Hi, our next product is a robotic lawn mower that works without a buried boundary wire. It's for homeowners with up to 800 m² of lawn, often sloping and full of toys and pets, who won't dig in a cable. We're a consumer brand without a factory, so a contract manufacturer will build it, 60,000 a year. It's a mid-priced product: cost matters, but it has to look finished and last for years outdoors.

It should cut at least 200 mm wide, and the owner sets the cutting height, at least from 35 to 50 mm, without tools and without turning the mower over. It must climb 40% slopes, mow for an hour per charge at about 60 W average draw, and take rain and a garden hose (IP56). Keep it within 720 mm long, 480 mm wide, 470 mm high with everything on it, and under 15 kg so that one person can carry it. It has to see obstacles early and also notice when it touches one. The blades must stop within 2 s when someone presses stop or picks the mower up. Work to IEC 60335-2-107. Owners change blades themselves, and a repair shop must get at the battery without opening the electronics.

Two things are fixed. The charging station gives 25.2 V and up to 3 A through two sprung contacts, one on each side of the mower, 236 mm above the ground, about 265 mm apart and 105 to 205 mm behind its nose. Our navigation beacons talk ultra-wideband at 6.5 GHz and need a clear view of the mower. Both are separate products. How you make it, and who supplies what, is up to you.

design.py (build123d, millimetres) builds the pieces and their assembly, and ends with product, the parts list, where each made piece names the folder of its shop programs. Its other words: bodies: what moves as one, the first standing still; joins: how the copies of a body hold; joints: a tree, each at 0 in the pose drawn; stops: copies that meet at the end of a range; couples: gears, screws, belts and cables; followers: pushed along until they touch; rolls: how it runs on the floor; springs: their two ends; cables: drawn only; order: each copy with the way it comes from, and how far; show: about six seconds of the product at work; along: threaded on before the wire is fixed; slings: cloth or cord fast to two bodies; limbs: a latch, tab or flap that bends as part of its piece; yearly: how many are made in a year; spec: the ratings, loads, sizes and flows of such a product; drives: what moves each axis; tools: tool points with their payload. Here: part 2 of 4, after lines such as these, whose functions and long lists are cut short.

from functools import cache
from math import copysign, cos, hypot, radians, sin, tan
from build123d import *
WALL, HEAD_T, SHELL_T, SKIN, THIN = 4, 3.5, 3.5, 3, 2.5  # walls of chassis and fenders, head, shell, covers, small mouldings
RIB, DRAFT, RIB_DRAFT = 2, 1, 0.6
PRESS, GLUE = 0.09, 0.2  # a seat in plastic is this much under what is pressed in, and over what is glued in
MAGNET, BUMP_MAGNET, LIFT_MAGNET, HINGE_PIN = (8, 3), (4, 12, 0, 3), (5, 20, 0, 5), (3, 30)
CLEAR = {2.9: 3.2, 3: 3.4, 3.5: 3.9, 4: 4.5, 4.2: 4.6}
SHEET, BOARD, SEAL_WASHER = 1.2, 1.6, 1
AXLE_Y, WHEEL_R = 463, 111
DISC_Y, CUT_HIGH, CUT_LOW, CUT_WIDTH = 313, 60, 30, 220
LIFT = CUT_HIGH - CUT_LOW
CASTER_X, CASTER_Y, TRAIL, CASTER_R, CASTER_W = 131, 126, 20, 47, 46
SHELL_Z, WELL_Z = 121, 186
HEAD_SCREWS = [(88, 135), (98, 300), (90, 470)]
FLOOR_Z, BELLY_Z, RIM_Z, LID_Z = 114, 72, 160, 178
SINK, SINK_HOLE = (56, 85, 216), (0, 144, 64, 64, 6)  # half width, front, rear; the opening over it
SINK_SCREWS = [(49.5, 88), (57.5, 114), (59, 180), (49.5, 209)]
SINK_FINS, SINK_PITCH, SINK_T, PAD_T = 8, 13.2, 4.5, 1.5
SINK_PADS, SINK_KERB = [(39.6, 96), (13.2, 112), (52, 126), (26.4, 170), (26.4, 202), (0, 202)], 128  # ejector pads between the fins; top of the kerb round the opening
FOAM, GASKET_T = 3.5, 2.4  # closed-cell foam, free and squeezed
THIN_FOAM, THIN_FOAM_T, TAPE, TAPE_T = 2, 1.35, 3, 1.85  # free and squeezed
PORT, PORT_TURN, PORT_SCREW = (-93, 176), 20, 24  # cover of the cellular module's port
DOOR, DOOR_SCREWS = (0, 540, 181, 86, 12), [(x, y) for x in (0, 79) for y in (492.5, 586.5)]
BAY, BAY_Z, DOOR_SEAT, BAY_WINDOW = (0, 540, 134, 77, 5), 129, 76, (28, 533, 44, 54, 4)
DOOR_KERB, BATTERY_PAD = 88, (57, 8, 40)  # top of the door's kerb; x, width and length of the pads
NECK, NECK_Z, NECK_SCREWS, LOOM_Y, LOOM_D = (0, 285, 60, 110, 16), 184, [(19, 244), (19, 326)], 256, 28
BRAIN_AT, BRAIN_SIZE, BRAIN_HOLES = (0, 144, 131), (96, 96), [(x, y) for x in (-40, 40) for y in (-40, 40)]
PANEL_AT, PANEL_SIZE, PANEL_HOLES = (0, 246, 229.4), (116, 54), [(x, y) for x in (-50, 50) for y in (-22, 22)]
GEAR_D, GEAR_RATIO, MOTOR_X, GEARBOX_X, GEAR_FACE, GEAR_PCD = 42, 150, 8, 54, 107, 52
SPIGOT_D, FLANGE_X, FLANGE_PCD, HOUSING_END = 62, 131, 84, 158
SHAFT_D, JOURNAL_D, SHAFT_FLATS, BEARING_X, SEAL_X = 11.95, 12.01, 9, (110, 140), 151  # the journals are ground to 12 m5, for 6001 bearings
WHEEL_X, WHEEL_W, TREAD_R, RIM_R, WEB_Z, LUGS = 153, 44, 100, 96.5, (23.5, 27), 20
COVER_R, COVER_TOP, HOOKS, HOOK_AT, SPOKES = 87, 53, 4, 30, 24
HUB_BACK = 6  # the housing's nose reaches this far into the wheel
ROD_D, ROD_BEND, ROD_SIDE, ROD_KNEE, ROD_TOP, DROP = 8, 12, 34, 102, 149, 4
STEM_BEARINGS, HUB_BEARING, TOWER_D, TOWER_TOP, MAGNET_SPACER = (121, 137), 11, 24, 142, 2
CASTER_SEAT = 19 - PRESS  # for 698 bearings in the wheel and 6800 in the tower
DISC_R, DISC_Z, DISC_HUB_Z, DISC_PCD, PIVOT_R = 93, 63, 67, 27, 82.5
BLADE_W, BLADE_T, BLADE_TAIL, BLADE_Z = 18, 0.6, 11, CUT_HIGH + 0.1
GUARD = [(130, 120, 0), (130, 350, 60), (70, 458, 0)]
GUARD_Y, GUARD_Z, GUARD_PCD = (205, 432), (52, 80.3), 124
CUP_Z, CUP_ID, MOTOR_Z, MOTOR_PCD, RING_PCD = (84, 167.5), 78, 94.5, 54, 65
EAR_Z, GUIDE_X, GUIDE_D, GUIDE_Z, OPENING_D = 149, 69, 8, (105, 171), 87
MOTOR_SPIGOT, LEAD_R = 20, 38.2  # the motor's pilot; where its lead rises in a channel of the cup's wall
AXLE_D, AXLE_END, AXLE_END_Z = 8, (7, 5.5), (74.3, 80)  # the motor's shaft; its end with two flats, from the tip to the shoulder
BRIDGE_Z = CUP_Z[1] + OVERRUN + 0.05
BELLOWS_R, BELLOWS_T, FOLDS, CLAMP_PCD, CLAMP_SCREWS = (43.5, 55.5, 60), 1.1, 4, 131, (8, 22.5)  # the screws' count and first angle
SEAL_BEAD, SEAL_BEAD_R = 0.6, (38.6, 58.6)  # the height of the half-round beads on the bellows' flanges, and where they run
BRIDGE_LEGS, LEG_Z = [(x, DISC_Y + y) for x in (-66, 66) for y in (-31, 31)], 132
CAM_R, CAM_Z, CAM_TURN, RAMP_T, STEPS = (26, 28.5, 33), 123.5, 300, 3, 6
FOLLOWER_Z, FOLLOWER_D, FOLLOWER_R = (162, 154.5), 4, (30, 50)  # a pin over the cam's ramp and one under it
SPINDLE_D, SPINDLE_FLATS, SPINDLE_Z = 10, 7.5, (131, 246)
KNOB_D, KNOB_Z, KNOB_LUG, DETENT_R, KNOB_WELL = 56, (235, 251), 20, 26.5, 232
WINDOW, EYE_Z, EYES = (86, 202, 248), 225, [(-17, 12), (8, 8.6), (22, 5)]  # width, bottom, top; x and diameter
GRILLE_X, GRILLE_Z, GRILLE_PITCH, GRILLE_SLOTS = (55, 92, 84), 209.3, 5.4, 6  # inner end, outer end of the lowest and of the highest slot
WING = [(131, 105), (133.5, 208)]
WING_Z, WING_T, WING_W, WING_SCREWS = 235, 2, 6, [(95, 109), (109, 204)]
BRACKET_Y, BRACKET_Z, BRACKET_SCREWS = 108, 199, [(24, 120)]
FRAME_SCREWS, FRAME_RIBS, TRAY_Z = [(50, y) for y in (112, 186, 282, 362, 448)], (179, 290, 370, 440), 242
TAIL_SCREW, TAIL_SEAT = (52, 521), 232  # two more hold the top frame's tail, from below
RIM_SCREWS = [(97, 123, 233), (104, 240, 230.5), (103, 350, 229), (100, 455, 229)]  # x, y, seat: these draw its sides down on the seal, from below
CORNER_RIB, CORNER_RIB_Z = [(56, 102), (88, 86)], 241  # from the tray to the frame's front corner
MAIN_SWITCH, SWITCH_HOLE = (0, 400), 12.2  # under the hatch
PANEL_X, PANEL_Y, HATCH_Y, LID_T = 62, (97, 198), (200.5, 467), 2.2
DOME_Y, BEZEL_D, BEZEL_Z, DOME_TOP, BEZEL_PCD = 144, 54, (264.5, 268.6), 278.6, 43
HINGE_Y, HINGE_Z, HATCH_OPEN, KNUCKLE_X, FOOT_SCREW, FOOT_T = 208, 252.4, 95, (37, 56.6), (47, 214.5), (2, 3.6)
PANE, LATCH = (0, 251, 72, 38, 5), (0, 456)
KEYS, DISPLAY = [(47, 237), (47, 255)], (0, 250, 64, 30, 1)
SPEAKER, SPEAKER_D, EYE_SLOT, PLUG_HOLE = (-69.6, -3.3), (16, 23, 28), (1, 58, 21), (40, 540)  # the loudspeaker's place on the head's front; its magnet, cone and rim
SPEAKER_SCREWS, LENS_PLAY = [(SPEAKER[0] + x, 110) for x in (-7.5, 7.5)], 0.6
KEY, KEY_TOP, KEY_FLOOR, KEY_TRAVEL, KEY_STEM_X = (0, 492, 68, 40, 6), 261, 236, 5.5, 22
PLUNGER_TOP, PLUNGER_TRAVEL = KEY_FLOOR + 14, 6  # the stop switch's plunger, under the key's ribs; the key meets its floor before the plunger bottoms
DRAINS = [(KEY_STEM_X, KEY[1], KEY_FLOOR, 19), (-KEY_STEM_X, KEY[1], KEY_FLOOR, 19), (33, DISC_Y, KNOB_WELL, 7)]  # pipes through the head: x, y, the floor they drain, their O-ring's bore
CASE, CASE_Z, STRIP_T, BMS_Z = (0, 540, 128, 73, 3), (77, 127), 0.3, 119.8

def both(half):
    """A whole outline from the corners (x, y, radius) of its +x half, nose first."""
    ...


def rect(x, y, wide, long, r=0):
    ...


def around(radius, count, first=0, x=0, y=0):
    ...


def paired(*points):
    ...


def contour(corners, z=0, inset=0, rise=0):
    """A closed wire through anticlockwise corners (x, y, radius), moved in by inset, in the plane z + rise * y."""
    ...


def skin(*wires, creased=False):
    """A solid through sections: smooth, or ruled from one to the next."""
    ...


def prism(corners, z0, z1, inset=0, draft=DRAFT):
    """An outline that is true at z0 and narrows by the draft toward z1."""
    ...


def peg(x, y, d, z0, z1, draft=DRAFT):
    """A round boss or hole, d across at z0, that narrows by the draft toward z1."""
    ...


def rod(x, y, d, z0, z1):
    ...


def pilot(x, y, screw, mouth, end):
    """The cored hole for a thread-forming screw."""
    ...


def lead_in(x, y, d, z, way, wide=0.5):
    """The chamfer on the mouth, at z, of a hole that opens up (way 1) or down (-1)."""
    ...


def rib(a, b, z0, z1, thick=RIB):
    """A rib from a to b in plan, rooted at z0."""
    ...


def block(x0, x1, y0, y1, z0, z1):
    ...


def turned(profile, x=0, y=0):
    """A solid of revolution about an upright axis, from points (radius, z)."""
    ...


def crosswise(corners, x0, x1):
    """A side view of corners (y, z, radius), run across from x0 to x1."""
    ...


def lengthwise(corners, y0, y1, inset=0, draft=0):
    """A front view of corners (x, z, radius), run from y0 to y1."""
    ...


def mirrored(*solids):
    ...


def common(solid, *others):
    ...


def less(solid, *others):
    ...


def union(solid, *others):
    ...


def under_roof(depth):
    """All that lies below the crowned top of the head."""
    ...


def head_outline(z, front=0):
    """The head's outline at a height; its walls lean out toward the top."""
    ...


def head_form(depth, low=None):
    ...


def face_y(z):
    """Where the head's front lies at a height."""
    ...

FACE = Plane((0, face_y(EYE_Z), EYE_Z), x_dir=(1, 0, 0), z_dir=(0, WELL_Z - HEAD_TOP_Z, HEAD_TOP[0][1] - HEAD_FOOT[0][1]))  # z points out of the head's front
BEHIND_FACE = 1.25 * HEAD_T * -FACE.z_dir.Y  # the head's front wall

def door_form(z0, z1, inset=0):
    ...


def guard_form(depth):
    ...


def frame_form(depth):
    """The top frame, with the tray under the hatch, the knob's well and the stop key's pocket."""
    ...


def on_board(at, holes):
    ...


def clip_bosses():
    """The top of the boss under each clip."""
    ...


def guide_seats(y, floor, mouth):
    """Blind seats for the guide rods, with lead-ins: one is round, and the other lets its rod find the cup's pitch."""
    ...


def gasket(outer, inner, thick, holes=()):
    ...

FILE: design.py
def make_heat_sink():
    half, front, rear = SINK
    top, pad = FLOOR_Z - GASKET_T, BRAIN_AT[2] - 4 - PAD_T
    low = top - SINK_T
    x, y, wide, long, r = SINK_HOLE
    with BuildPart() as sink:
        add(prism(rect(0, (front + rear) / 2, 2 * half, rear - front, 4), top, low, draft=3))
        add([one for u, v in paired(*SINK_SCREWS) for one in (peg(u, v, 13, top, low, 3), peg(u, v, 9, top, FLOOR_Z, 3))])
        add([less(prism(rect(*SINK_HOLE), top, FLOOR_Z + 0.8, 0.2, 3), prism(rect(*SINK_HOLE), top, FLOOR_Z + 1, 3.4, -3)), prism(rect(x, y, 46, 46, 6), top, pad + 0.6, draft=3)])  # spigot for the gasket, pedestal for the processor
        add([prism(rect(x, y, 35.4, 37.4, 4), low - 1, pad - 4, draft=3), prism(rect(x, y, 34.1, 34.1, 1), pad, pad + 1, draft=-10)], mode=Mode.SUBTRACT)
        for k in range(SINK_FINS):
            u = (k - (SINK_FINS - 1) / 2) * SINK_PITCH
            add(skin(contour(rect(u, 149, 3.8, 102, 1), low + 0.5), contour(rect(u, 152, 2.4, 90, 0.8), low - 9.5)))
            if abs(u) < 12:
                add(prism(rect(u, y, 3.8, 40), low + 0.5, pad - 3, draft=-2.5))
        add([peg(u, v, 5, low + 0.5, low - 0.5, 5) for u, v in paired(*SINK_PADS)])
        add([peg(u, v, CLEAR[3.5], FLOOR_Z + 0.1, low - 1, -3) for u, v in paired(*SINK_SCREWS)], mode=Mode.SUBTRACT)
    return sink.part


def make_battery_door():
    top = DOOR_SEAT - THIN_FOAM_T
    with BuildPart() as door:
        add(door_form(BELLY_Z, top))
        add([peg(x, y, 7, top, DOOR_SEAT) for x, y in paired(*DOOR_SCREWS)])
        add(less(prism(rect(*BAY), top, DOOR_KERB, -0.3), prism(rect(*CASE), top, DOOR_KERB, 0.45, -DRAFT)))  # kerb that locates battery and gasket, and is the door's beam between its screws
        add([rib((x, 502.5), (x, 577.5), top - 0.5, CASE_Z[0]) for x in (-54, -18, 18, 54)])
        add([one for x, y in paired(*DOOR_SCREWS) for one in (rod(x, y, CLEAR[3], BELLY_Z - 1, DOOR_SEAT + 1), rod(x, y, 7, BELLY_Z - 1, BELLY_Z + 1.2))], mode=Mode.SUBTRACT)
        add([prism(rect(x, DOOR[1] + way * 40.5, 24, 3.4, 1.2), BELLY_Z - 1, BELLY_Z + 1.1) for x in (-38, 38) for way in (-1, 1)], mode=Mode.SUBTRACT)  # nail grips
    return door.part


def make_port_cover():
    with BuildPart() as cover:
        with BuildSketch():
            RectangleRounded(31, 43, 8)
            with Locations((0, PORT_SCREW), (0, -PORT_SCREW)):
                Circle(5.5)
        extrude(amount=-THIN)
        add([peg(0, way * PORT_SCREW, 6.5, 0, GASKET_T) for way in (-1, 1)] + [less(prism(rect(0, 0, 19.6, 31.6, 4), 0, GASKET_T + 0.6), prism(rect(0, 0, 19.6, 31.6, 4), 0, FOAM, 1.6, -DRAFT))])
        with Locations((0, PORT_SCREW, GASKET_T), (0, -PORT_SCREW, GASKET_T)):
            Hole(CLEAR[2.9] / 2)
        add([prism(rect(x, 0, 3, 20, 1), -THIN - 1, -THIN + 1) for x in (-12.5, 12.5)], mode=Mode.SUBTRACT)  # nail grips
    return cover.part


# ---------------------------------------------------------------- sensor head
def front_layer(depth):
    """All that lies ahead of the head's front, and `depth` into it."""
    return FACE * block(-150, 150, -80, 80, -depth, 60)


def window_outline(inset=0):
    wide, low, high = WINDOW
    return lengthwise(rect(0, (low + high) / 2, wide, high - low, 1.5), 60, 110, inset)


SPEAKER_AT = Location(FACE) * Pos(*SPEAKER, -BEHIND_FACE)  # on the inside of the head's front


def grille():
    """The slots of both grilles, and the rows of small holes in their floors: only those inside the loudspeaker's gasket go through."""
    slots, holes, centre = [], [], SPEAKER_AT.position
    inner, lowest, highest = GRILLE_X
    for k in range(GRILLE_SLOTS):
        z, outer = GRILLE_Z + k * GRILLE_PITCH, lowest + (highest - lowest) * k / (GRILLE_SLOTS - 1)
        for side in (1, -1):
            slots.append(common(lengthwise(rect(side * (inner + outer) / 2, z, outer - inner, 3.2, 1.4), 60, 110), front_layer(2.2)))
            for x in [side * (inner + 2.6 + 4 * n) for n in range(7)]:
                through = hypot(x - centre.X, z - centre.Z) < SPEAKER_D[1] / 2 - 1.8
                holes.append(Plane.XZ * rod(x, z, 2, -70, -face_y(z) - (6 if through else 2.8)))
    return slots, holes


SEAL_GAP = SKIN + TAPE_T  # the rim lies this far under the roof
TAPE_Z = 246  # the tape follows the leaning walls' outline at the height of the rim's front corners


def wing_slots():
    return mirrored(*[block(x + 4.5, 135, y - 4.15, y + 4.15, WING_Z, WING_Z + WING_T + 0.2) for x, y in WING_SCREWS])


def head_posts():
    return [(x, y, TRAY_Z - SKIN, 3.5) for x, y in paired(*FRAME_SCREWS)] + [(x, y, WING_Z, 2.9) for x, y in paired(*WING_SCREWS)]


def frame_wells():
    """The places and seats of the screws that go up into the top frame."""
    return paired((*TAIL_SCREW, TAIL_SEAT), *RIM_SCREWS)


def drain_pipe(x, y, level, bore):
    """A pipe up from the head's floor, and the way through it. Its mouth squeezes an O-ring from 2 to 1.6 round a spigot of the top frame, and puts no lift on it."""
    top = level - SKIN - 0.5
    return peg(x, y, bore + 6.6, top, WELL_Z + 1, -RIB_DRAFT), [peg(x, y, bore + 3.2, top - 3, top + 1, -RIB_DRAFT), lead_in(x, y, bore + 3.2, top, 1), peg(x, y, bore + 0.4, top - 2, WELL_Z - 1, -RIB_DRAFT)]


def drain_spigot(x, y, level, bore):
    top, r = level - SKIN, bore / 2
    return turned([(r - 1.6, top + 1), (r - 1.5, top - 6), (r - 0.5, top - 6), (r - 0.03, top - 4.8), (r + 0.04, top + 1)], x, y)


def make_head():
    floor, (front, rear) = WELL_Z + HEAD_T, WING
    with BuildPart() as head:
        add(common(head_form(0), under_roof(SEAL_GAP)))
        fin = skin(*[Plane.YZ * contour(rect((front[1] + rear[1]) / 2, WING_Z + 1.6, rear[1] - front[1] - 16.6 - 2 * inset, 4.4 - 2 * inset), x) for x, inset in ((100, 0), (130, 0.45))])
        add(mirrored(common(fin, prism([(90, front[1], 0), (front[0] - WING_W - 0.3, front[1], 0), (rear[0] - WING_W - 0.3, rear[1], 0), (90, rear[1], 0)], 220, 250, draft=0))))
        add(head_form(HEAD_T), mode=Mode.SUBTRACT)
        add([peg(x, y, 7.6, top, floor - 1, -RIB_DRAFT) for x, y, top, _ in head_posts()] + [peg(x, y, 6.8, floor - 1, BRACKET_Z) for x, y in paired(*BRACKET_SCREWS) + SPEAKER_SCREWS])
        # blind bosses for the screws from the lid, wells for those into the top frame, and kerbs round the ways down into the tub
        below = paired(*[(*at, 4.2, floor + 13) for at in HEAD_SCREWS], *[(*at, 3.5, floor + 11.5) for at in NECK_SCREWS])
        add([peg(x, y, 2 * d + 0.8, floor - 1, top) for x, y, d, top in below] + [peg(x, y, 12.4, seat, floor - 1, -RIB_DRAFT) for x, y, seat in frame_wells()])
        ways = [(0, LOOM_Y, LOOM_D), (0, DISC_Y, 14)]
        add([peg(x, y, d + 4.6, floor - 1, floor + 6.5) for x, y, d in ways])
        add([rib((-side, y), (side, y), floor - 1, floor + 7, 2.2) for y, side in ((170, 118), (222, 117.5), (280, 116), (335, 114.6), (390, 113), (425, 112.4), (500, 101))])
        pipes = [drain_pipe(*drain) for drain in DRAINS]
        add([wall for wall, _ in pipes])
        holes = [one for x, y, top, d in head_posts() for one in (pilot(x, y, d, top + 1, top - 12), peg(x, y, 4.8, WELL_Z - 1, top - 14, RIB_DRAFT))]
        holes += [pilot(x, y, 2.9, BRACKET_Z + 1, floor) for x, y in paired(*BRACKET_SCREWS) + SPEAKER_SCREWS] + [pilot(x, y, d, WELL_Z - 1, top - THIN) for x, y, d, top in below]
        holes += [one for x, y, seat in frame_wells() for one in (peg(x, y, 8, seat - WALL, WELL_Z - 1, -RIB_DRAFT), rod(x, y, CLEAR[3.5], seat - WALL - 1, seat + 1))]
        holes += [peg(x, y, d, WELL_Z - 1, floor + 7, -RIB_DRAFT) for x, y, d in ways]
        add(holes + wing_slots() + [one for _, way in pipes for one in way], mode=Mode.SUBTRACT)
        slots, pores = grille()
        add([common(window_outline(), front_layer(1.6)), *slots], mode=Mode.SUBTRACT)
        add([lengthwise(rect(EYE_SLOT[0], EYE_Z, *EYE_SLOT[1:], 4), 60, 95), *pores], mode=Mode.SUBTRACT)
    return head.part


def make_front_window():
    with BuildPart() as window:
        add(common(window_outline(0.15), front_layer(1.55)))
        add([front_layer(-0.3), common(lengthwise(rect(EYES[0][0], EYE_Z, 26, 16, 5), 60, 110), front_layer(0.3))], mode=Mode.SUBTRACT)
        add([Plane.XZ * rod(x, EYE_Z, d, -60, -110) for x, d in EYES], mode=Mode.SUBTRACT)
    return window.part


def make_lens_gasket():
    x, wide, high = EYE_SLOT
    return gasket(rect(x, 0, wide - 2, high - 2, 3), [], 1.5, [(x, 0, d - LENS_PLAY - 0.9) for x, d in EYES])  # stretched over the lens barrels


def make_speaker_gasket():
    return ring(*SPEAKER_D[1:], 0, THIN_FOAM)


def make_display_gasket():
    _, _, wide, long, r = DISPLAY
    return gasket(rect(0, 0, wide + 0.4, long + 0.4, r), [rect(0, 0, wide - 6, long - 6, r)], THIN_FOAM)


def wing_outline():
    (x0, y0), (x1, y1) = WING
    (u0, _), (u1, _) = WING_SCREWS
    return [(u0 - 4.5, y0, 2), (x0, y0, 3), (x1, y1, 3), (u1 - 4.5, y1, 2), (u1 - 4.5, y1 - 8, 2), (x1 - WING_W, y1 - 8, 1), (x0 - WING_W + 0.2, y0 + 8, 1), (u0 - 4.5, y0 + 8, 2)]


def make_wing():
    with BuildPart() as wing:
        with BuildSketch():
            add(Face(contour(wing_outline())))
            with Locations(*WING_SCREWS):
                Circle(CLEAR[2.9] / 2, mode=Mode.SUBTRACT)
        extrude(amount=WING_T)
    return wing.part

def head_tape():
    sunk, rim = (TAPE - TAPE_T) / 2, head_outline(TAPE_Z)
    with BuildPart() as seal:
        add(common(prism(rim, 225, 262, 0.3, 0), under_roof(SKIN - sunk)))
        add([prism(rim, 224, 263, 3.3, 0), under_roof(SEAL_GAP + sunk)], mode=Mode.SUBTRACT)
    return seal.part


DETENT = (0, DISC_Y - DETENT_R)


def make_top_frame():
    under = TRAY_Z - SKIN
    with BuildPart() as frame:
        add(frame_form(0))
        add(frame_form(SKIN), mode=Mode.SUBTRACT)
        add([peg(x, y, 6.8, under + 1, PANEL_AT[2] + BOARD) for x, y in on_board(PANEL_AT, PANEL_HOLES)] + [peg(*LATCH, 12, TRAY_Z - 1, TRAY_Z + 4)])
        add([peg(0, DISC_Y, 18, KNOB_WELL - 1, KNOB_WELL - 8), peg(*DETENT, 9.6, KNOB_WELL - 1, KNOB_WELL - 15), peg(*DETENT, 9.6, KNOB_WELL - 1, KNOB_Z[0] - 0.7)])
        add([Pos(0, DISC_Y) * sector(KNOB_D / 2 + 1.5, KNOB_D / 2 + 9, a, a + 7, KNOB_WELL - 0.5, KNOB_Z[0] + THIN) for a in (90 - KNOB_LUG / 2 - 7, 90 + CAM_TURN + KNOB_LUG / 2)])  # the knob's stops
        add([common(rib((-side, y), (side, y), 262, 231, 2.2), frame_form(SKIN / 2)) for y, side in zip(FRAME_RIBS, (115, 112, 110, 108))] + [peg(x, y, 6.8, under + 1, TRAY_Z - 10) for x, y in paired(FOOT_SCREW)])
        tail_y = TAIL_SCREW[1]
        tail = [rib((-80, tail_y), (80, tail_y), 262, TAIL_SEAT + 4, 2.2), *[peg(x, y, 7.4, seat, 262, -RIB_DRAFT) for x, y, seat in frame_wells()]]
        add([common(one, under_roof(SKIN / 2)) for one in tail] + [drain_spigot(*drain) for drain in DRAINS])
        add(mirrored(common(rib(*CORNER_RIB, 262, CORNER_RIB_Z, 2.2), frame_form(SKIN / 2))))
        holes = [pilot(x, y, 2.9, PANEL_AT[2] + 1, under + 0.7) for x, y in on_board(PANEL_AT, PANEL_HOLES)] + [rod(*LATCH, MAGNET[0] + GLUE, TRAY_Z + 1, TRAY_Z + 5), peg(*DETENT, 5.2, KNOB_WELL - 13, KNOB_Z[0], -0.5)]
        holes += [rod(x, y, d, under - 0.1, TRAY_Z + 1) for x, y, d in [(0, DOME_Y, 29), (*MAIN_SWITCH, SWITCH_HOLE), *[(*at, CLEAR[2.9]) for at in around(BEZEL_PCD / 2, 3, 90, 0, DOME_Y)], *paired(*[(*at, CLEAR[3.5]) for at in FRAME_SCREWS], *[(*at, 9.4) for at in KEYS])]]
        holes += [prism(rect(*DISPLAY), under - 1, TRAY_Z + 1, 3, 0), peg(0, DISC_Y, SPINDLE_D + 0.2, KNOB_WELL - 2, KNOB_WELL - 9, -0.5), rod(0, DISC_Y, SPINDLE_D + 3.2, KNOB_WELL - 2.8, KNOB_WELL + 1)]
        holes += [rod(x, KEY[1], d, KEY_FLOOR - SKIN - 1, KEY_FLOOR + 1) for x, d in paired((0, SWITCH_HOLE), (KEY_STEM_X, 7.4))]
        holes += [pilot(x, y, 2.9, TRAY_Z + 1, TRAY_Z - 8) for x, y in paired(FOOT_SCREW)] + [pilot(x, y, 3.5, seat - 1, seat + 14) for x, y, seat in frame_wells()]
        holes += [prism(rect(*DISPLAY[:2], *PANE[2:]), TRAY_Z - 0.5, TRAY_Z + 1, draft=0)]  # a second pane is bonded in over the display, and stands proud of the tray
        holes += [prism(rect(x, y, 2.4, bore - 3.8, 1), level - SKIN - 1, level + 1, draft=0) for x, y, level, bore in DRAINS] + [prism(rect(0, HATCH_Y[1] + 2.5, 10, 9), TRAY_Z, TRAY_Z + 8, draft=-DRAFT)]  # drains
        holes += [Pos(0, DISC_Y) * Rot(0, 0, 90 + k * CAM_TURN / STEPS) * block(KNOB_D / 2 + 9.5, KNOB_D / 2 + 13.5, -0.5, 0.5, TRAY_Z - 0.4, TRAY_Z + 1) for k in range(STEPS + 1)]  # a tick for each 5 mm of height
        add(holes, mode=Mode.SUBTRACT)
    return frame.part


def sector(r0, r1, a0, a1, z0, z1):
    return Rot(0, 0, a0) * Solid.revolve(Face(Wire.make_polygon([(r0, 0, z0), (r1, 0, z0), (r1, 0, z1), (r0, 0, z1)])), a1 - a0, Axis.Z)


def roof_sheet(corners):
    return less(common(prism(corners, 240, 265, draft=0), under_roof(0)), under_roof(LID_T))


LUG_R = 3.3  # the open hatch's front edge stops against the outer lugs


def make_top_panel():
    front, rear = PANEL_Y
    inner, outer = KNUCKLE_X
    skirt = both([(PANEL_X - 0.3, front + 0.3, 15.7), (PANEL_X - 0.3, rear - 2.5, 1)])
    with BuildPart() as panel:
        add(roof_sheet(both([(PANEL_X, front, 16), (PANEL_X, rear, 0)])))
        add(less(common(prism(skirt, TRAY_Z, 262, 0.3, -RIB_DRAFT), under_roof(1)), prism(skirt, TRAY_Z - 1, 263, 1.9, RIB_DRAFT), prism(rect(0, rear - 3, 12, 6), TRAY_Z - 1, TRAY_Z + 3)))  # a notch lets water out
        eye = crosswise([(HINGE_Y - LUG_R - 0.1, TRAY_Z, 0), (HINGE_Y + LUG_R + 0.1, TRAY_Z, 0), (HINGE_Y + LUG_R, HINGE_Z + LUG_R, LUG_R - 0.1), (HINGE_Y - LUG_R, HINGE_Z + LUG_R, LUG_R - 0.1)], 0, PANEL_X)
        lugs = [common(eye, prism(rect((x0 + x1) / 2, HINGE_Y, x1 - x0, 12), TRAY_Z + 1, 262, draft=RIB_DRAFT)) for x0, x1 in ((inner - 6.4, inner - 0.3), (outer + 0.3, PANEL_X - 1))]
        post = prism([(PANEL_X - 1.2, rear - 4.2, 0), (PANEL_X - 1.2, rear + 1, 0), (inner - 6.6, rear + 1, 0), (inner - 6.6, rear - 4.2, 0)], TRAY_Z, 262, draft=-RIB_DRAFT)
        feet = [block(inner - 6.6, PANEL_X - 0.8, y, FOOT_SCREW[1] + 4.5, TRAY_Z, TRAY_Z + thick) for y, thick in zip((rear, HINGE_Y - LUG_R), FOOT_T)]  # thin under the open hatch's edge
        add(mirrored(*feet, common(post, under_roof(1), block(0, PANEL_X, front, rear, TRAY_Z, 262)), *lugs))
        add([rod(0, DOME_Y, BEZEL_D + 0.5, 250, 265), *mirrored(hinge_hole(), swing_room(), rod(*FOOT_SCREW, CLEAR[2.9], TRAY_Z - 1, TRAY_Z + 5))], mode=Mode.SUBTRACT)
    return panel.part


def hinge_hole():
    # The pin is captive between the floor of this hole and the wall of the top frame's tray.
    return Plane.YZ * rod(HINGE_Y, HINGE_Z, HINGE_PIN[0] + 0.2, PANEL_X + 0.2 - HINGE_PIN[1], PANEL_X + 5)


def swing_room():
    """Where the hatch's front edge passes the posts of the top panel."""
    return block(KNUCKLE_X[0] - 8, PANEL_X + 5, PANEL_Y[1] - 1.6, PANEL_Y[1] + 1, TRAY_Z + FOOT_T[0], HINGE_Z + 4.05)


def knuckle_slot():
    """The knuckle snaps over its pin, and lets go again if the hatch is forced past its stop."""
    x0, x1 = KNUCKLE_X[0] - 0.5, PANEL_X + 5
    half = HINGE_PIN[0] / 2 - 0.3
    lips = [(-half - 0.7, -3.2), (half + 0.7, -3.2), (half, -1.5), (half, 3.6), (-half, 3.6), (-half, -1.5)]
    return union(crosswise([(HINGE_Y + y, HINGE_Z + z, 0.6 * (z > 0)) for y, z in lips], x0, x1), Plane.YZ * rod(HINGE_Y, HINGE_Z, HINGE_PIN[0], x0, x1))


def make_hatch():
    front, rear = HATCH_Y
    with BuildPart() as hatch:
        add(roof_sheet(both([(PANEL_X, front, 0), (PANEL_X, rear, 8)])))
        below = [prism(rect(*PANE), 253.3, 262, -1.8, -DRAFT), peg(*LATCH, 11.4, TRAY_Z + 4, 262, -DRAFT)]
        below += mirrored(rib((57, 218), (57, 458), 262, 250.5, 1.9), prism(rect(sum(KNUCKLE_X) / 2, HINGE_Y, KNUCKLE_X[1] - KNUCKLE_X[0] - 0.2, 5.6), HINGE_Z - 2.8, 262, draft=-DRAFT)) + [rib((-57, y), (57, y), 262, 251.5, 1.9) for y in (278, 352, 420)]
        add([common(one, under_roof(1)) for one in below])
        add([prism(rect(*PANE), 255, 262, draft=-8), prism(rect(*PANE), 250, 256, 3, 0), rod(*LATCH, MAGNET[0] + GLUE, TRAY_Z, TRAY_Z + 7), peg(*LATCH, 6, TRAY_Z + 6, TRAY_Z + 10), *mirrored(knuckle_slot())], mode=Mode.SUBTRACT)
    return hatch.part


def make_pane():
    with BuildPart() as pane:
        with BuildSketch():
            RectangleRounded(PANE[2] - 0.3, PANE[3] - 0.3, PANE[4])
        extrude(amount=1.5)
    return pane.part


def make_bezel():
    low, high = BEZEL_Z
    r = BEZEL_D / 2
    with BuildPart() as bezel:
        add(turned([(r - 2, TRAY_Z), (r + 0.1, TRAY_Z), (r - 0.2, low), (22, high), (21.1, high), (21.1, high - 1.2), (17, high - 1.2), (17, high - 3.2), (22, high - 3.2), (r - 2.5, low - 1.2)]))
        within = turned([(0, TRAY_Z), (r - 1, TRAY_Z), (r - 1.2, low - 0.6), (22, high - 2.4), (0, high - 2.4)])
        add([common(Rot(0, 0, 120 * k) * prism(rect(0, BEZEL_PCD / 2 + 2.8, 6, 12, 2.9), TRAY_Z, high, draft=-RIB_DRAFT), within) for k in range(3)])
        add([pilot(x, y, 2.9, TRAY_Z - 1, TRAY_Z + 22) for x, y in around(BEZEL_PCD / 2, 3, 90)], mode=Mode.SUBTRACT)
        add([Rot(0, 0, 6 * k) * prism([(r - 0.55, 0, 0), (r + 0.5, -0.9, 0), (r + 0.5, 0.9, 0)], low - 2, low + 1, draft=-DRAFT) for k in range(60)], mode=Mode.SUBTRACT)  # knurled rim
    return bezel.part


KEY_PITCH = KEYS[1][1] - KEYS[0][1]


def make_keypad():
    low, top = PANEL_AT[2] + BOARD, TRAY_Z - SKIN
    with BuildPart() as pad:
        add(prism(rect(0, 0, 15, KEY_PITCH + 14, 3), low, top + 0.9))  # its wall is squeezed by 0.9 between board and frame
        add(prism(rect(0, 0, 12, KEY_PITCH + 11, 1.5), top, top + 1, draft=-DRAFT), mode=Mode.SUBTRACT)
        add([peg(0, way * KEY_PITCH / 2, 8.8, top - 0.5, TRAY_Z + 2, 2) for way in (-1, 1)])
        add(prism(rect(0, 0, 12, KEY_PITCH + 11, 1.5), low - 2, top - 1), mode=Mode.SUBTRACT)
        add([peg(0, way * KEY_PITCH / 2, 3.4, top - 0.5, low + 5.45, 3) for way in (-1, 1)])  # stands 0.4 over the board's tact switch
    return pad.part


def make_stop_key():
    low = KEY_FLOOR + KEY_TRAVEL
    outline = rect(0, 0, *KEY[2:])
    with BuildPart() as key:
        add(prism(outline, low, KEY_TOP, draft=RIB_DRAFT))
        chamfer(key.edges().group_by(Axis.Z)[-1], 1.4)
        add(prism(outline, low - 1, KEY_TOP - THIN, 2.2, RIB_DRAFT), mode=Mode.SUBTRACT)
        add([peg(x, 0, 6.9, KEY_FLOOR - SKIN, KEY_TOP - 1, -0.55) for x in (-KEY_STEM_X, KEY_STEM_X)] + [rib((-4, 0), (4, 0), KEY_TOP - 1, PLUNGER_TOP, 1.6), rib((0, -4), (0, 4), KEY_TOP - 1, PLUNGER_TOP, 1.6)])
        add([pilot(x, 0, 3.5, KEY_FLOOR - 4, KEY_TOP - THIN) for x in (-KEY_STEM_X, KEY_STEM_X)], mode=Mode.SUBTRACT)
    return key.part


KEY_SPRING = dict(wire=0.7, outer=10, active_coils=7, free_length=32, fitted_length=KEY_TOP - THIN - KEY_FLOOR)
DETENT_BALL_Z = KNOB_Z[0] - 2.5 + 0.8
DETENT_SPRING = dict(wire=0.6, outer=4.8, active_coils=9, free_length=18, fitted_length=round(DETENT_BALL_Z - 1.7 - (KNOB_WELL - 13), 1))


def coil(wire, outer, fitted_length, **_):
    with BuildPart() as spring:
        with BuildSketch():
            Circle(outer / 2)
            Circle(outer / 2 - wire, mode=Mode.SUBTRACT)
        extrude(amount=fitted_length)
    return spring.part


def make_key_spring():
    return coil(**KEY_SPRING)


def make_detent_spring():
    return coil(**DETENT_SPRING)


BRACKET_W, BRACKET_TOP, BRACKET_END, BRACKET_BEND = 66, 239, 127, 1.2
MODULE_HOLE = 3.2  # each module finds its place in the window before its screws are tightened
MODULE_SCREWS = [(-26, 216), (-8, 234), (4, 218), (26, 232)]  # x, z: two for the camera, two for the time-of-flight sensor


def make_sensor_bracket():
    with BuildPart() as bracket:
        with BuildSketch(Plane.YZ):
            with BuildLine():
                Polyline((BRACKET_Y, BRACKET_TOP), (BRACKET_Y, BRACKET_Z), (BRACKET_END, BRACKET_Z), (BRACKET_END, BRACKET_Z + SHEET), (BRACKET_Y + SHEET, BRACKET_Z + SHEET), (BRACKET_Y + SHEET, BRACKET_TOP), close=True)
            section = make_face()
            fillet(section.vertices().sort_by_distance((BRACKET_Y, BRACKET_Z, 0))[0], BRACKET_BEND + SHEET)
            fillet(vertices().sort_by_distance((BRACKET_Y + SHEET, BRACKET_Z + SHEET, 0)).filter_by(lambda v: abs(v.X - BRACKET_Y - SHEET) < 0.01)[0], BRACKET_BEND)
        extrude(amount=BRACKET_W / 2, both=True)
        add([rod(x, y, CLEAR[2.9], 190, 205) for x, y in paired(*BRACKET_SCREWS)] + [Plane.XZ * rod(x, z, MODULE_HOLE, -100, -115) for x, z in MODULE_SCREWS], mode=Mode.SUBTRACT)
    return bracket.part


SPEAKER_RIM = 2.5
CLAMP_W, CLAMP_TOP, CLAMP_END = 26, 13, 116  # the loudspeaker's bracket: its width, its height over the loudspeaker's axis, the end of its foot
CLAMP_AT = SPEAKER_AT * Pos(0, 0, -THIN_FOAM_T - SPEAKER_RIM)


def make_speaker_bracket():
    """It leans with the head's front, takes the loudspeaker's magnet and presses its rim on the gasket."""
    top, way, back = (CLAMP_AT * Pos(0, CLAMP_TOP)).position, FACE.y_dir, FACE.z_dir * -SHEET
    heel, inner = [p - way * ((p.Z - z) / way.Z) for p, z in ((top, BRACKET_Z), (top + back, BRACKET_Z + SHEET))]
    side = [(top.Y, top.Z, 0), (heel.Y, heel.Z, BRACKET_BEND + SHEET), (CLAMP_END, BRACKET_Z, 0), (CLAMP_END, BRACKET_Z + SHEET, 0), (inner.Y, inner.Z, BRACKET_BEND), (top.Y + back.Y, top.Z + back.Z, 0)]
    with BuildPart() as bracket:
        add(crosswise(side, SPEAKER[0] - CLAMP_W / 2, SPEAKER[0] + CLAMP_W / 2))
        add([CLAMP_AT * rod(0, 0, SPEAKER_D[0] + 0.4, 1, -3), *[rod(x, y, CLEAR[2.9], BRACKET_Z - 1, BRACKET_Z + 3) for x, y in SPEAKER_SCREWS]], mode=Mode.SUBTRACT)
    return bracket.part


# ---------------------------------------------------------------- wheel drives: z runs out along the axle
def flatted(d, across, z0, z1, draft=0):
    """A round shaft or hole with two flats, true at z0."""
    return common(peg(0, 0, d, z0, z1, draft), prism(rect(0, 0, across, 2 * d), z0, z1, draft=draft))


BEARING_D, BEARING_END, BUSH_D = 28 - PRESS, BEARING_X[1] + 8, 12 - PRESS


def make_drive_housing():
    r, face, seat = SPIGOT_D / 2, FLANGE_X + 3.5, BEARING_END
    with BuildPart() as housing:  # the bearing seat is for two 6001, the outer one for a 12 x 22 x 7 shaft seal
        add(turned([(r - 2.4, GEAR_FACE), (r - 0.6, GEAR_FACE), (r - 0.2, GEAR_FACE + 1), (r, FLANGE_X - 4), (r, FLANGE_X), (36, FLANGE_X), (35.9, face), (17.2, face), (17, SEAL_X - 0.5), (14.2, SEAL_X + 1), (14, HOUSING_END), (11.4, HOUSING_END), (11, HOUSING_END - 0.6), (11, SEAL_X), (8, SEAL_X), (8, SEAL_X - 2),
                    (12, SEAL_X - 2), (12, seat), (BEARING_D / 2, seat), (BEARING_D / 2, BEARING_X[0]), (14.4, GEAR_FACE), (16.8, GEAR_FACE), (17.2, FLANGE_X), (r - 2.8, FLANGE_X)]))
        add([one for x, y in around(FLANGE_PCD / 2, 4, 45) for one in (peg(x, y, 11, FLANGE_X, face), rib((0.8 * x, 0.8 * y), (x, y), FLANGE_X, face, 10.6))])
        add([one for x, y in around(GEAR_PCD / 2, 4) for one in (peg(x, y, 6.6, GEAR_FACE, FLANGE_X + 1, -RIB_DRAFT), rib((0.62 * x, 0.62 * y), (0.9 * x, 0.9 * y), FLANGE_X + 1, GEAR_FACE + 2))])
        add([Rot(0, 0, 45 * k + 22.5) * skin(contour(rect(24, 0, 22, 2.4), face - 0.5), contour(rect(16, 0, 3, 1.8), SEAL_X - 2)) for k in range(8)])
        add([rod(x, y, CLEAR[4.2], FLANGE_X - 1, face + 1) for x, y in around(FLANGE_PCD / 2, 4, 45)] + [pilot(x, y, 2.9, GEAR_FACE - 1, FLANGE_X) for x, y in around(GEAR_PCD / 2, 4)] + [rod(0, 0, BEARING_D, GEAR_FACE, seat)], mode=Mode.SUBTRACT)
    return housing.part


SHAFT_ENDS, SHAFT_COLLAR, SHAFT_THREAD, SHAFT_RELIEF, CENTRE_HOLE = (GEAR_FACE - 9, 193), 15, 8, 6.2, 1.9
SHAFT_NOSE = WHEEL_X + WEB_Z[1] - 0.4
SHAFT_PROFILE = [(0, SHAFT_ENDS[0]), (SHAFT_D / 2 - 0.6, SHAFT_ENDS[0]), (SHAFT_D / 2, SHAFT_ENDS[0] + 0.6), (SHAFT_D / 2, BEARING_X[0] - 0.3), (JOURNAL_D / 2, BEARING_X[0]), (JOURNAL_D / 2, BEARING_X[0] + 8),
                 (SHAFT_COLLAR / 2, BEARING_X[0] + 8), (SHAFT_COLLAR / 2, BEARING_X[1]), (JOURNAL_D / 2, BEARING_X[1]), (JOURNAL_D / 2, BEARING_END), (SHAFT_D / 2, BEARING_END + 0.3),
                 (SHAFT_D / 2, SHAFT_NOSE - 1.5), (SHAFT_D / 2 - 0.8, SHAFT_NOSE), (SHAFT_RELIEF / 2, SHAFT_NOSE), (SHAFT_RELIEF / 2, SHAFT_NOSE + 2), (SHAFT_THREAD / 2, SHAFT_NOSE + 2), (SHAFT_THREAD / 2, SHAFT_ENDS[1] - 0.9), (SHAFT_THREAD / 2 - 0.9, SHAFT_ENDS[1]),
                 (CENTRE_HOLE * tan(radians(30)), SHAFT_ENDS[1]), (0, SHAFT_ENDS[1] - CENTRE_HOLE)]
SHAFT_FLAT_SPANS = [(SHAFT_ENDS[0], BEARING_X[0] - 0.5), (WHEEL_X + HUB_BACK, SHAFT_NOSE)]


def lathed(profile, flats=(), across=0):
    """A turned piece about z, with pairs of flats milled over spans."""
    with BuildPart() as piece:
        with BuildSketch(Plane.XZ):
            with BuildLine():
                Polyline(*profile, close=True)
            make_face()
        revolve(axis=Axis.Z)
        for z0, z1 in flats:
            add(mirrored(block(across / 2, 20, -20, 20, z0, z1)), mode=Mode.SUBTRACT)
    return piece.part


def make_wheel_shaft():
    return lathed(SHAFT_PROFILE, SHAFT_FLAT_SPANS, SHAFT_FLATS)


def make_wheel():
    low, high = WEB_Z
    top, step = WHEEL_W - 3, COVER_R + 0.5
    with BuildPart() as wheel:
        add(turned([(0, 0), (9, 0), (9.4, low), (step + 2.6, low), (step + 2.9, top - 3), (RIM_R - 3.6, top - 3), (RIM_R - 3.1, 0), (RIM_R, 0), (RIM_R - 0.5, top), (step + 0.3, top), (step, high), (0, high)]))
        spans = [(8.5 if k % 2 else 29, RIM_R - 2) for k in range(SPOKES)]
        add([Rot(0, 0, 360 / SPOKES * (k + 0.5)) * rib((start, 0), (end, 0), low + 1, 1.5, 2.8) for k, (start, end) in enumerate(spans)])
        add([Rot(0, 0, 360 / SPOKES * (k + 0.5)) * rib((step + 1.2, 0), (RIM_R - 1.8, 0), top - 2, low - 0.5, 3.2) for k in range(SPOKES)])
        add([less(peg(0, 0, 2 * r + 2.8, low + 1, 2.5, RIB_DRAFT), peg(0, 0, 2 * r - 2.8, low + 1, 2.5, -RIB_DRAFT)) for r in (29, 51, 73)])
        add([peg(0, 0, 33, -1, HUB_BACK), flatted(SHAFT_D + 0.15, SHAFT_FLATS + 0.1, -1, high + 1), *[sector(step - 4, step, 90 * k + HOOK_AT - 5, 90 * k + HOOK_AT + 5, low - 1, high + 1) for k in range(HOOKS)]], mode=Mode.SUBTRACT)
    return wheel.part


def make_tread():
    middle, top = WHEEL_W / 2, WHEEL_W - 3
    with BuildPart() as tread:
        add(turned([(RIM_R, 0), (TREAD_R - 0.3, 0), (TREAD_R, middle), (TREAD_R - 0.3, WHEEL_W - 1), (TREAD_R - 1.3, WHEEL_W), (COVER_R + 1.4, WHEEL_W), (COVER_R + 1.2, top), (RIM_R - 0.5, top)]))
        lug = [(TREAD_R - 1.5, -4.4, 0), (WHEEL_R, -1.1, 0.5), (WHEEL_R, 1.1, 0.5), (TREAD_R - 1.5, 4.4, 0)]
        add([Rot(0, 0, 360 / LUGS * (k + shift)) * prism(lug, middle, end, draft=RIB_DRAFT) for k in range(LUGS) for shift, end in ((0, WHEEL_W - 1.2), (0.5, 0.6))])
    return tread.part


def cover_form(depth):
    """The hub cover: a drum with a bevel and a shallow crown, flat round the gate."""
    foot, top, brim = WEB_Z[1] - depth, COVER_TOP - depth, (COVER_R - 4 - 0.45 * depth, COVER_TOP - 2.5 - depth)
    with BuildPart() as form:
        with BuildSketch(Plane.YZ):
            with BuildLine():
                Polyline((3, top), (0, top), (0, foot), (COVER_R + 0.2 - depth, foot), (COVER_R - 0.1 - depth, COVER_TOP - 6 - 0.4 * depth), brim)
                TangentArc((3, top), brim, tangent=(1, -0.002))
            make_face()
        revolve(axis=Axis.Z)
    return form.part


def hook_slits():
    return [Rot(0, 0, 90 * k + HOOK_AT + a) * prism(rect(COVER_R - 1.5, 0, 6, 2.3), WEB_Z[1] - 1, WEB_Z[1] + 15) for k in range(HOOKS) for a in (-4.7, 4.7)]


def make_hub_cover():
    low, high = WEB_Z
    hook = Face(Wire.make_polygon([(r, 0, z) for r, z in ((COVER_R - 2.6, high + 0.5), (COVER_R - 1.9, low - 4), (COVER_R - 0.4, low - 4), (COVER_R + 1.2, low - 0.8), (COVER_R + 1.2, low - 0.2), (COVER_R + 0.1, low - 0.2), (COVER_R + 0.1, high + 0.5))]))
    recess = less(prism(rect(43, 0, 72, 8.4, 4), COVER_TOP - 12, COVER_TOP + 1, draft=0), cover_form(0.9))
    outside, inside = cover_form(0), cover_form(SKIN)
    with BuildPart() as cover:
        add(outside)
        add([inside, recess], mode=Mode.SUBTRACT)
        add(hook_slits(), mode=Mode.SUBTRACT)
        add([Rot(0, 0, 90 * k + HOOK_AT - 3.8) * Solid.revolve(hook, 7.6, Axis.Z) for k in range(HOOKS)])
    return cover.part


# ---------------------------------------------------------------- casters
ROD_END, ROD_THREAD = -HUB_BEARING - 5.7, 11


def tapped_m4(deep):
    return turned([(0, 1), (2, 1), (2, -deep), (1.65, -deep), (1.65, -deep - 3), (0, -deep - 4)])


def rod_path(side):
    return [(0, 0, ROD_TOP), (0, 0, ROD_KNEE), (side * ROD_SIDE, 0, ROD_KNEE), (side * ROD_SIDE, TRAIL, CASTER_R), (side * ROD_END, TRAIL, CASTER_R)]


def caster_rod(side):
    path = rod_path(side)
    with BuildPart() as wire:
        with BuildLine():
            FilletPolyline(*path, radius=ROD_BEND)
        with BuildSketch(Plane.XY.offset(ROD_TOP)):
            Circle(ROD_D / 2)
        sweep()
        for end, way in ((path[0], (0, 0, 1)), (path[-1], (-side, 0, 0))):  # M4 in both ends
            add(Plane(end, z_dir=way) * tapped_m4(ROD_THREAD), mode=Mode.SUBTRACT)
    return wire.part


def make_caster_rod_left():
    return caster_rod(1)


def make_caster_rod_right():
    return caster_rod(-1)


COLLAR_BORE = ROD_D + 0.1  # it slips over the rod without marking it, and is welded in a jig on the side away from its bearing
COLLAR_PROFILE = [(COLLAR_BORE / 2, 0.3), (ROD_D / 2 + 0.3, 0), (5.4, 0), (5.7, 0.3), (5.7, 3.7), (5.4, 4), (ROD_D / 2 + 0.3, 4), (COLLAR_BORE / 2, 3.7)]


def make_rod_collar():
    return lathed(COLLAR_PROFILE)


def make_caster_half():
    side, seat = CASTER_W / 2, HUB_BEARING
    with BuildPart() as half:
        for depth, mode in ((0, Mode.ADD), (SKIN, Mode.SUBTRACT)):
            hub = 0 if not depth else 11.2
            section = [(hub, -depth, 0), (CASTER_R - depth, -depth, 0), (CASTER_R - 1.2 - depth, side - depth, 10 - depth), *([(0, side, 0)] if not depth else [(13.8, side - depth, 0), (13.6, seat + 3, 0), (12.3, seat + 2, 0), (12.2, seat - 2.5, 0), (hub + 0.2, seat - 3.5, 0)])]
            add(Solid.revolve(Plane.XZ * Face(contour(section)), 360, Axis.Z), mode=mode)
        add([common(Rot(0, 0, 60 * k + 30) * rib((10.5, 0), (CASTER_R, 0), side, 0.6), turned([(0, 0), (CASTER_R - 1.5, 0), (CASTER_R - 2.2, side - 9), (CASTER_R - 5, side - 4), (CASTER_R - 11, side - 1.5), (0, side - 1.5)])) for k in range(6)])
        add([peg(0, -30, 6, 0, side - 2, -RIB_DRAFT), peg(0, 30, 2.9, -2.8, side - 2, -RIB_DRAFT)])  # socket and dowel that locate the two halves
        add([peg(0, -30, 3.05, -1, side - SKIN, RIB_DRAFT), turned([(0, -1), (8.5, -1), (8.3, seat), (CASTER_SEAT / 2, seat), (CASTER_SEAT / 2, seat + 6), (10.94, seat + 6), (11, side - 0.4), (11.4, side + 0.1), (0, side + 0.1)])], mode=Mode.SUBTRACT)
        add([Rot(0, 0, 120 * k) * prism(rect(18, 0, 4.6, 5.4), side + 0.1, side - 1.3) for k in range(3)], mode=Mode.SUBTRACT)
    return half.part


def make_caster_cap():
    return lathed([(0, 0), (10.6, 0), (11.3, -0.4), (11.25, -4.4), (10.6, -5.2), (9.6, -5.2), (9.4, -1.6), (0, -1.6)])


def make_dust_cap():
    r = TOWER_D / 2
    return lathed([(0, 20), (r - 1, 20), (r + 1.2, 18), (r + 1.6, -4.5), (r + 0.3, -4.5), (r - 0.25, -3.8), (r - 0.3, 0), (r - 0.7, 0), (r - 0.9, 17), (r - 2, 18), (0, 18)])


# ---------------------------------------------------------------- cutting unit: z on the disc's axis, as set to the highest cut
BUSH_Z, BUSH_RIBS = EAR_Z + 2, 6  # the shoulder that each guide bush is pressed down to, and the crush ribs that grip it


def pin_hole(z):
    d = FOLLOWER_D - 0.05
    return Plane.XZ * union(peg(0, z, d, FOLLOWER_R[1], CUP_ID / 2 - 2, 0), lead_in(0, z, d, FOLLOWER_R[1], 1, 0.4))


def bush_seat(top):
    """A drafted bore whose crush ribs have straight crests and a lead-in."""
    r = BUSH_D / 2
    sections = [Wire.make_polygon([(crest, -w / 2, z), (r + 1, -w / 2 - 0.8, z), (r + 1, w / 2 + 0.8, z), (crest, w / 2, z)]) for z, crest, w in ((BUSH_Z - 1, r, 0.9), (top - 1.2, r, 0.4), (top + 0.2, r + 0.6, 0.3))]
    ribs = [Rot(0, 0, 360 * k / BUSH_RIBS) * skin(*sections, creased=True) for k in range(BUSH_RIBS)]
    return less(peg(0, 0, BUSH_D + 0.6, BUSH_Z, top + 0.1, -RIB_DRAFT), *ribs)

def make_motor_cup():
    low, top = CUP_Z
    r, floor = CUP_ID / 2, low + THIN
    with BuildPart() as cup:
        add(turned([(0, low), (r + 2.5, low), (r + 3.5, EAR_Z), (r + 3.25, top), (0, top)]))
        add(mirrored(peg(GUIDE_X, 0, 17.4, EAR_Z, top - 0.5), prism(rect((r + GUIDE_X) / 2, 0, GUIDE_X - r, 16), EAR_Z, EAR_Z + THIN), *[rib((r, y), (GUIDE_X - 3, y * 0.8), EAR_Z + 1, top - 2, 2.4) for y in (-6.6, 6.6)]))
        add([Plane.XZ * peg(0, z, 8.6, r, FOLLOWER_R[1]) for z in FOLLOWER_Z])
        clip = Vector(clip_bosses()[0]) - Vector(0, DISC_Y)
        add([peg(clip.X, clip.Y, 7, EAR_Z, clip.Z), rib((clip.X, r), (clip.X, clip.Y), EAR_Z, clip.Z - 1, 3)])
        add(peg(0, 0, CUP_ID, floor, top + 1, -RIB_DRAFT), mode=Mode.SUBTRACT)
        add([peg(0, 0, 27, low + 1, MOTOR_Z - 0.3), *[peg(x, y, 13.4, low + 1, MOTOR_Z) for x, y in around(MOTOR_PCD / 2, 4)], *[peg(x, y, 7, low + 1, MOTOR_Z - 0.5) for x, y in around(RING_PCD / 2, 4, 45)]])
        # the motor's lead slides down a channel whose lips keep it off the rotor and the cam
        add(prism(rect(0, LEAD_R, 10, 6), low + 1, EAR_Z + 1, draft=0.55))
        add([peg(0, LEAD_R, 4, floor, EAR_Z + 2, -0.55), prism(rect(0, LEAD_R - 2, 2.6, 3), floor, EAR_Z + 2, draft=-0.55), prism(rect(0, r + 2, 8, 12), EAR_Z + 1, top + 1, draft=-2)], mode=Mode.SUBTRACT)
        # the lower seat is for an 8 x 22 x 7 shaft seal, the upper one for the motor's spigot
        holes = [rod(0, 0, 22, low - 1, low + 7), lead_in(0, 0, 22, low, -1), rod(0, 0, 12, low, MOTOR_Z), rod(0, 0, MOTOR_SPIGOT + 0.1, MOTOR_Z - 2, MOTOR_Z), lead_in(0, 0, MOTOR_SPIGOT + 0.1, MOTOR_Z - 0.3, 1, 0.4)]
        holes += [*[pilot(x, y, 2.9, low - 1, low + 8.5) for x, y in around(RING_PCD / 2, 4, 45)], pilot(clip.X, clip.Y, 2.9, clip.Z + 1, EAR_Z - 1)]
        holes += [one for x, y in around(MOTOR_PCD / 2, 4) for one in (peg(x, y, 8.8, low - 1, MOTOR_Z - SKIN), rod(x, y, CLEAR[4], low, MOTOR_Z + 1))]
        holes += [one for x in (-GUIDE_X, GUIDE_X) for one in (Pos(x, 0) * bush_seat(top - 0.5), peg(x, 0, GUIDE_D + 3, EAR_Z - 0.1, BUSH_Z + 0.1, 28))]
        holes += [pin_hole(z) for z in FOLLOWER_Z]
        add(holes, mode=Mode.SUBTRACT)
    return cup.part


def make_guard_carrier():
    low, top = GUARD_Z[1], CUP_Z[0] - 1.2
    with BuildPart() as carrier:
        add(turned([(20.2, low - 8), (22, low - 8), (22.3, low), (BELLOWS_R[1] + 2, low), (BELLOWS_R[1] + 2, top), (36.8, top), (36.8, CUP_Z[0]), (20, CUP_Z[0])]))
        add([one for x, y in around(GUARD_PCD / 2, 4, 45) for one in (peg(x, y, 8.4, low, low + 13.5), rib((0.85 * x, 0.85 * y), (x, y), low, top, 7))])
        add([pilot(x, y, 3.5, low - 1, low + 11.5) for x, y in around(GUARD_PCD / 2, 4, 45)] + [rod(x, y, CLEAR[2.9], low - 1, low + 5) for x, y in around(RING_PCD / 2, 4, 45)], mode=Mode.SUBTRACT)
    return carrier.part


BELLOWS_Z = (CUP_Z[0] - 1.2, FLOOR_Z - 1.2)


def bellows_wall(out):
    """The deep U-shaped folds as corners (r, z, radius), `out` from the middle of their wall: they open by bending alone."""
    inner, outer = BELLOWS_R[0] + BELLOWS_T / 2, BELLOWS_R[1] - BELLOWS_T / 2
    low, step = BELLOWS_Z[0] + 3.4, (BELLOWS_Z[1] - BELLOWS_Z[0] - 3.4) / (2 * FOLDS)
    flanks = [((inner + out, low + 2 * k * step - out, 1.4 - out), (outer + out, low + 2 * k * step - out, 1.4 + out),
               (outer + out, low + (2 * k + 1) * step + out, 1.4 + out), (inner + out, low + (2 * k + 1) * step + out, 1.4 - out)) for k in range(FOLDS)]
    return [corner for fold in flanks for corner in fold]


def make_bellows():
    """Its flanges lie free in their clamps, which squeeze only the bead on each."""
    low, high = BELLOWS_Z
    inner, _, flange = BELLOWS_R
    outside = [(37.2, low, 0), (inner + BELLOWS_T, low, 0), *bellows_wall(BELLOWS_T / 2), (inner + BELLOWS_T, high, 0.8), (flange, high, 0)]
    inside = [(37.2, low + BELLOWS_T, 0), (inner, low + BELLOWS_T, 0), *bellows_wall(-BELLOWS_T / 2), (inner, high + BELLOWS_T, 1.9), (flange, high + BELLOWS_T, 0)]
    with BuildPart() as bellows:
        with BuildSketch(Plane.XZ):
            add(Face(contour(outside + inside[::-1])))
            with Locations(*[(r, z + BELLOWS_T) for r, z in zip(SEAL_BEAD_R, BELLOWS_Z)]):
                Circle(SEAL_BEAD)
        revolve(axis=Axis.Z)
    return bellows.part


def make_clamp_ring():
    top = BELLOWS_Z[1]
    with BuildPart() as ring:
        with BuildSketch(Plane.XY.offset(top)):
            Circle(BELLOWS_R[2] + 1.6)
            with PolarLocations(CLAMP_PCD / 2, *CLAMP_SCREWS):
                Circle(5.5)
            Circle(BELLOWS_R[1] + 0.6, mode=Mode.SUBTRACT)
        extrude(amount=-2.8)
        add([peg(x, y, 8, top, FLOOR_Z) for x, y in around(CLAMP_PCD / 2, *CLAMP_SCREWS)])
        add(less(peg(0, 0, 2 * BELLOWS_R[2], top - 1, top - 7), peg(0, 0, 2 * BELLOWS_R[2] - 4.8, top - 1, top - 7, -DRAFT)))  # stiffens it between the screws
        with Locations((0, 0, FLOOR_Z)), PolarLocations(CLAMP_PCD / 2, *CLAMP_SCREWS):
            Hole(CLEAR[3.5] / 2)
    return ring.part


def guard_plan():
    return prism(both([(131, GUARD_Y[0], 0), (145, 245, 0), (145, GUARD_Y[1], 0)]), GUARD_Z[0], GUARD_Z[1] + 1)


def make_guard():
    low, high = GUARD_Z
    with BuildPart() as guard:
        add([guard_form(0), prism(both(GUARD), low, low + THIN, -8.5)])
        add([guard_form(WALL), rod(0, DISC_Y, 74, high - 5, high + 1)], mode=Mode.SUBTRACT)
        add(common(rib((-125, GUARD_Y[0] + 1.5), (125, GUARD_Y[0] + 1.5), high, high - 9, 3.2), guard_form(WALL / 2)))
        add([rod(x, y, CLEAR[3.5], high - 5, high + 1) for x, y in around(GUARD_PCD / 2, 4, 45, 0, DISC_Y)], mode=Mode.SUBTRACT)
        add(guard_plan(), mode=Mode.INTERSECT)
    return guard.part


HUB_Z = DISC_HUB_Z + SKIN
HUB_FLOOR, HUB_BORE, HUB_DRILL = AXLE_END_Z[0] - 0.3, AXLE_D + 0.03, AXLE_END[1]
HUB_WASHER, HUB_WASHER_T, HUB_POCKET = (3.2, 9), 0.8, 10  # an ISO 7093 M3 washer spans the hole with the flats; its counterbore
HUB_PROFILE = [(HUB_POCKET / 2, HUB_Z), (18.6, HUB_Z), (19, HUB_Z + 0.4), (19, HUB_Z + 5), (10, HUB_Z + 5), (10, CUP_Z[0] - 1), (9.5, CUP_Z[0] - 0.5), (4.4, CUP_Z[0] - 0.5), (HUB_BORE / 2, CUP_Z[0] - 0.9),
               (HUB_BORE / 2, AXLE_END_Z[1]), (HUB_DRILL / 2, AXLE_END_Z[1]), (HUB_DRILL / 2, HUB_FLOOR), (HUB_POCKET / 2, HUB_FLOOR)]
HUB_FLATS = (AXLE_END[0] + 0.1, AXLE_END[1] + 0.05)


def make_disc_hub():
    """It centres on the motor's shaft, is driven by its two flats, and is drawn up against its shoulder by a screw hidden above the disc."""
    with BuildPart() as hub:
        add(lathed(HUB_PROFILE))
        with Locations((0, 0, HUB_Z + 5)), PolarLocations(DISC_PCD / 2, 3, 270):
            Hole(1.5)
        add(flatted(*HUB_FLATS, HUB_Z, CUP_Z[0]), mode=Mode.SUBTRACT)
    return hub.part


PIVOTS = around(PIVOT_R, 3, 270)


def make_disc():
    seat = CUT_HIGH + 1
    with BuildPart() as disc:
        add(turned([(0, DISC_HUB_Z), (27, DISC_HUB_Z), (64, DISC_Z), (DISC_R - 1, DISC_Z), (DISC_R, DISC_Z + 1), (DISC_R - 0.1, DISC_Z + 6), (DISC_R - 2.3, DISC_Z + 6), (DISC_R - 2.5, DISC_Z + SKIN), (64, DISC_Z + SKIN), (27, HUB_Z), (21.6, HUB_Z), (21.5, HUB_Z + 1.5), (19.3, HUB_Z + 1.5), (19.1, HUB_Z), (0, HUB_Z)]))
        add([common(peg(x, y, 84, DISC_Z + 0.5, DISC_Z - 1.1, 30), rod(0, 0, 2 * DISC_R - 6, 50, 70)) for x, y in around(109.5, 3, 270)])
        add([one for x, y in PIVOTS for one in (peg(x, y, 10.4, DISC_Z + 1, seat + 11), peg(x, y, 10, DISC_Z, seat))])
        add([Rot(0, 0, 60 * k + 30) * crosswise([(27, HUB_Z - 1, 0), (64, DISC_Z + 2, 0), (DISC_R - 2, DISC_Z + 2, 0), (DISC_R - 2, DISC_Z + 5.5, 0), (27, HUB_Z + 0.3, 0)], -0.9, 0.9) for k in range(6)])
        add([rod(x, y, 5, seat - 1, seat + 9) for x, y in PIVOTS] + [rod(x, y, CLEAR[3], 60, 80) for x, y in around(DISC_PCD / 2, 3, 270)], mode=Mode.SUBTRACT)
    return disc.part


BLADE_TIP = round((CUT_WIDTH ** 2 / 4 - BLADE_W ** 2 / 4) ** 0.5 - PIVOT_R, 1)
BLADE = [(BLADE_TIP, -BLADE_W / 2, 0.4), (BLADE_TIP, BLADE_W / 2, 0.4), (-2, BLADE_W / 2, 1), (-BLADE_TAIL, 5, 1), (-BLADE_TAIL, -5, 1), (-2, -BLADE_W / 2, 1)]
BLADE_HOLE, BLADE_BEVEL, BLADE_LAND = 5.8, 20, 0.1


def make_blade():
    with BuildPart() as blade:
        with BuildSketch():
            add(Face(contour(BLADE)))
            Circle(BLADE_HOLE / 2, mode=Mode.SUBTRACT)
        extrude(amount=BLADE_T)
        add([crosswise([(side * y, z, 0) for y, z in ((BLADE_W / 2, BLADE_LAND), (BLADE_W / 2, 2), (BLADE_W / 2 - (2 - BLADE_LAND) / tan(radians(BLADE_BEVEL)), 2))][::side], -BLADE_TAIL - 1, BLADE_TIP + 1) for side in (1, -1)], mode=Mode.SUBTRACT)
    return blade.part


BLADE_SCREW_NECK, BLADE_SOCKET = 1.77, (3, 2)
BLADE_SCREW = [(0, 3.6), (3.4, 3.6), (4.5, 2.5), (4.5, 1), (2.75, 1), (2.75, 0), (BLADE_SCREW_NECK, 0), (BLADE_SCREW_NECK, -0.7), (2, -0.7), (2, -6.5), (1.55, -7), (0, -7)]  # head, shoulder, M4


def make_blade_screw():
    with BuildPart() as screw:
        add(lathed(BLADE_SCREW))
        with BuildSketch(Plane.XY.offset(BLADE_SCREW[0][1])):
            RegularPolygon(BLADE_SOCKET[0] / 2, 6, major_radius=False)
        extrude(amount=-BLADE_SOCKET[1], mode=Mode.SUBTRACT)
    return screw.part


def make_bridge():
    low = BRIDGE_Z
    legs = [(x, y - DISC_Y) for x, y in BRIDGE_LEGS]
    with BuildPart() as bridge:
        with BuildSketch(Plane.XY.offset(low)):
            RectangleRounded(2 * GUIDE_X + 18, 82, 10)
            with Locations((-32, 0), (32, 0)):
                RectangleRounded(28, 44, 6, mode=Mode.SUBTRACT)
        extrude(amount=THIN)
        add([peg(x, y, 14.6, low + 1, LEG_Z) for x, y in legs] + [peg(x, 0, d, low + 1, low + high) for x, d, high in paired((0, 16, 3.95), (GUIDE_X, 14, 5.3))] + [rib((-56, y), (56, y), low + 1, low + 5.3) for y in (-29, 29)])
        add([one for x, y in legs for one in (peg(x, y, 8.8, LEG_Z + THIN, low + 4, -DRAFT), rod(x, y, CLEAR[3.5], LEG_Z - 1, LEG_Z + 4))] + [rod(0, 0, SPINDLE_D + 0.2, low - 1, low + 5), *guide_seats(0, GUIDE_Z[1] + 0.4, low)], mode=Mode.SUBTRACT)
    return bridge.part


CAM_HUB = 150


def cam_sweep(section):
    """A helix of sections (radius, z) for the height of the ramp's top, which climbs LIFT in CAM_TURN degrees and is highest under the pin."""
    slope = LIFT / radians(CAM_TURN) / FOLLOWER_R[0]
    top = FOLLOWER_Z[0] - FOLLOWER_D / 2 * hypot(1, slope) - 0.02
    return skin(*[Rot(0, 0, 270 + a) * Wire.make_polygon([(r, 0, z) for r, z in section(top + LIFT * a / CAM_TURN)]) for a in range(-CAM_TURN - 12, 13, 18)])
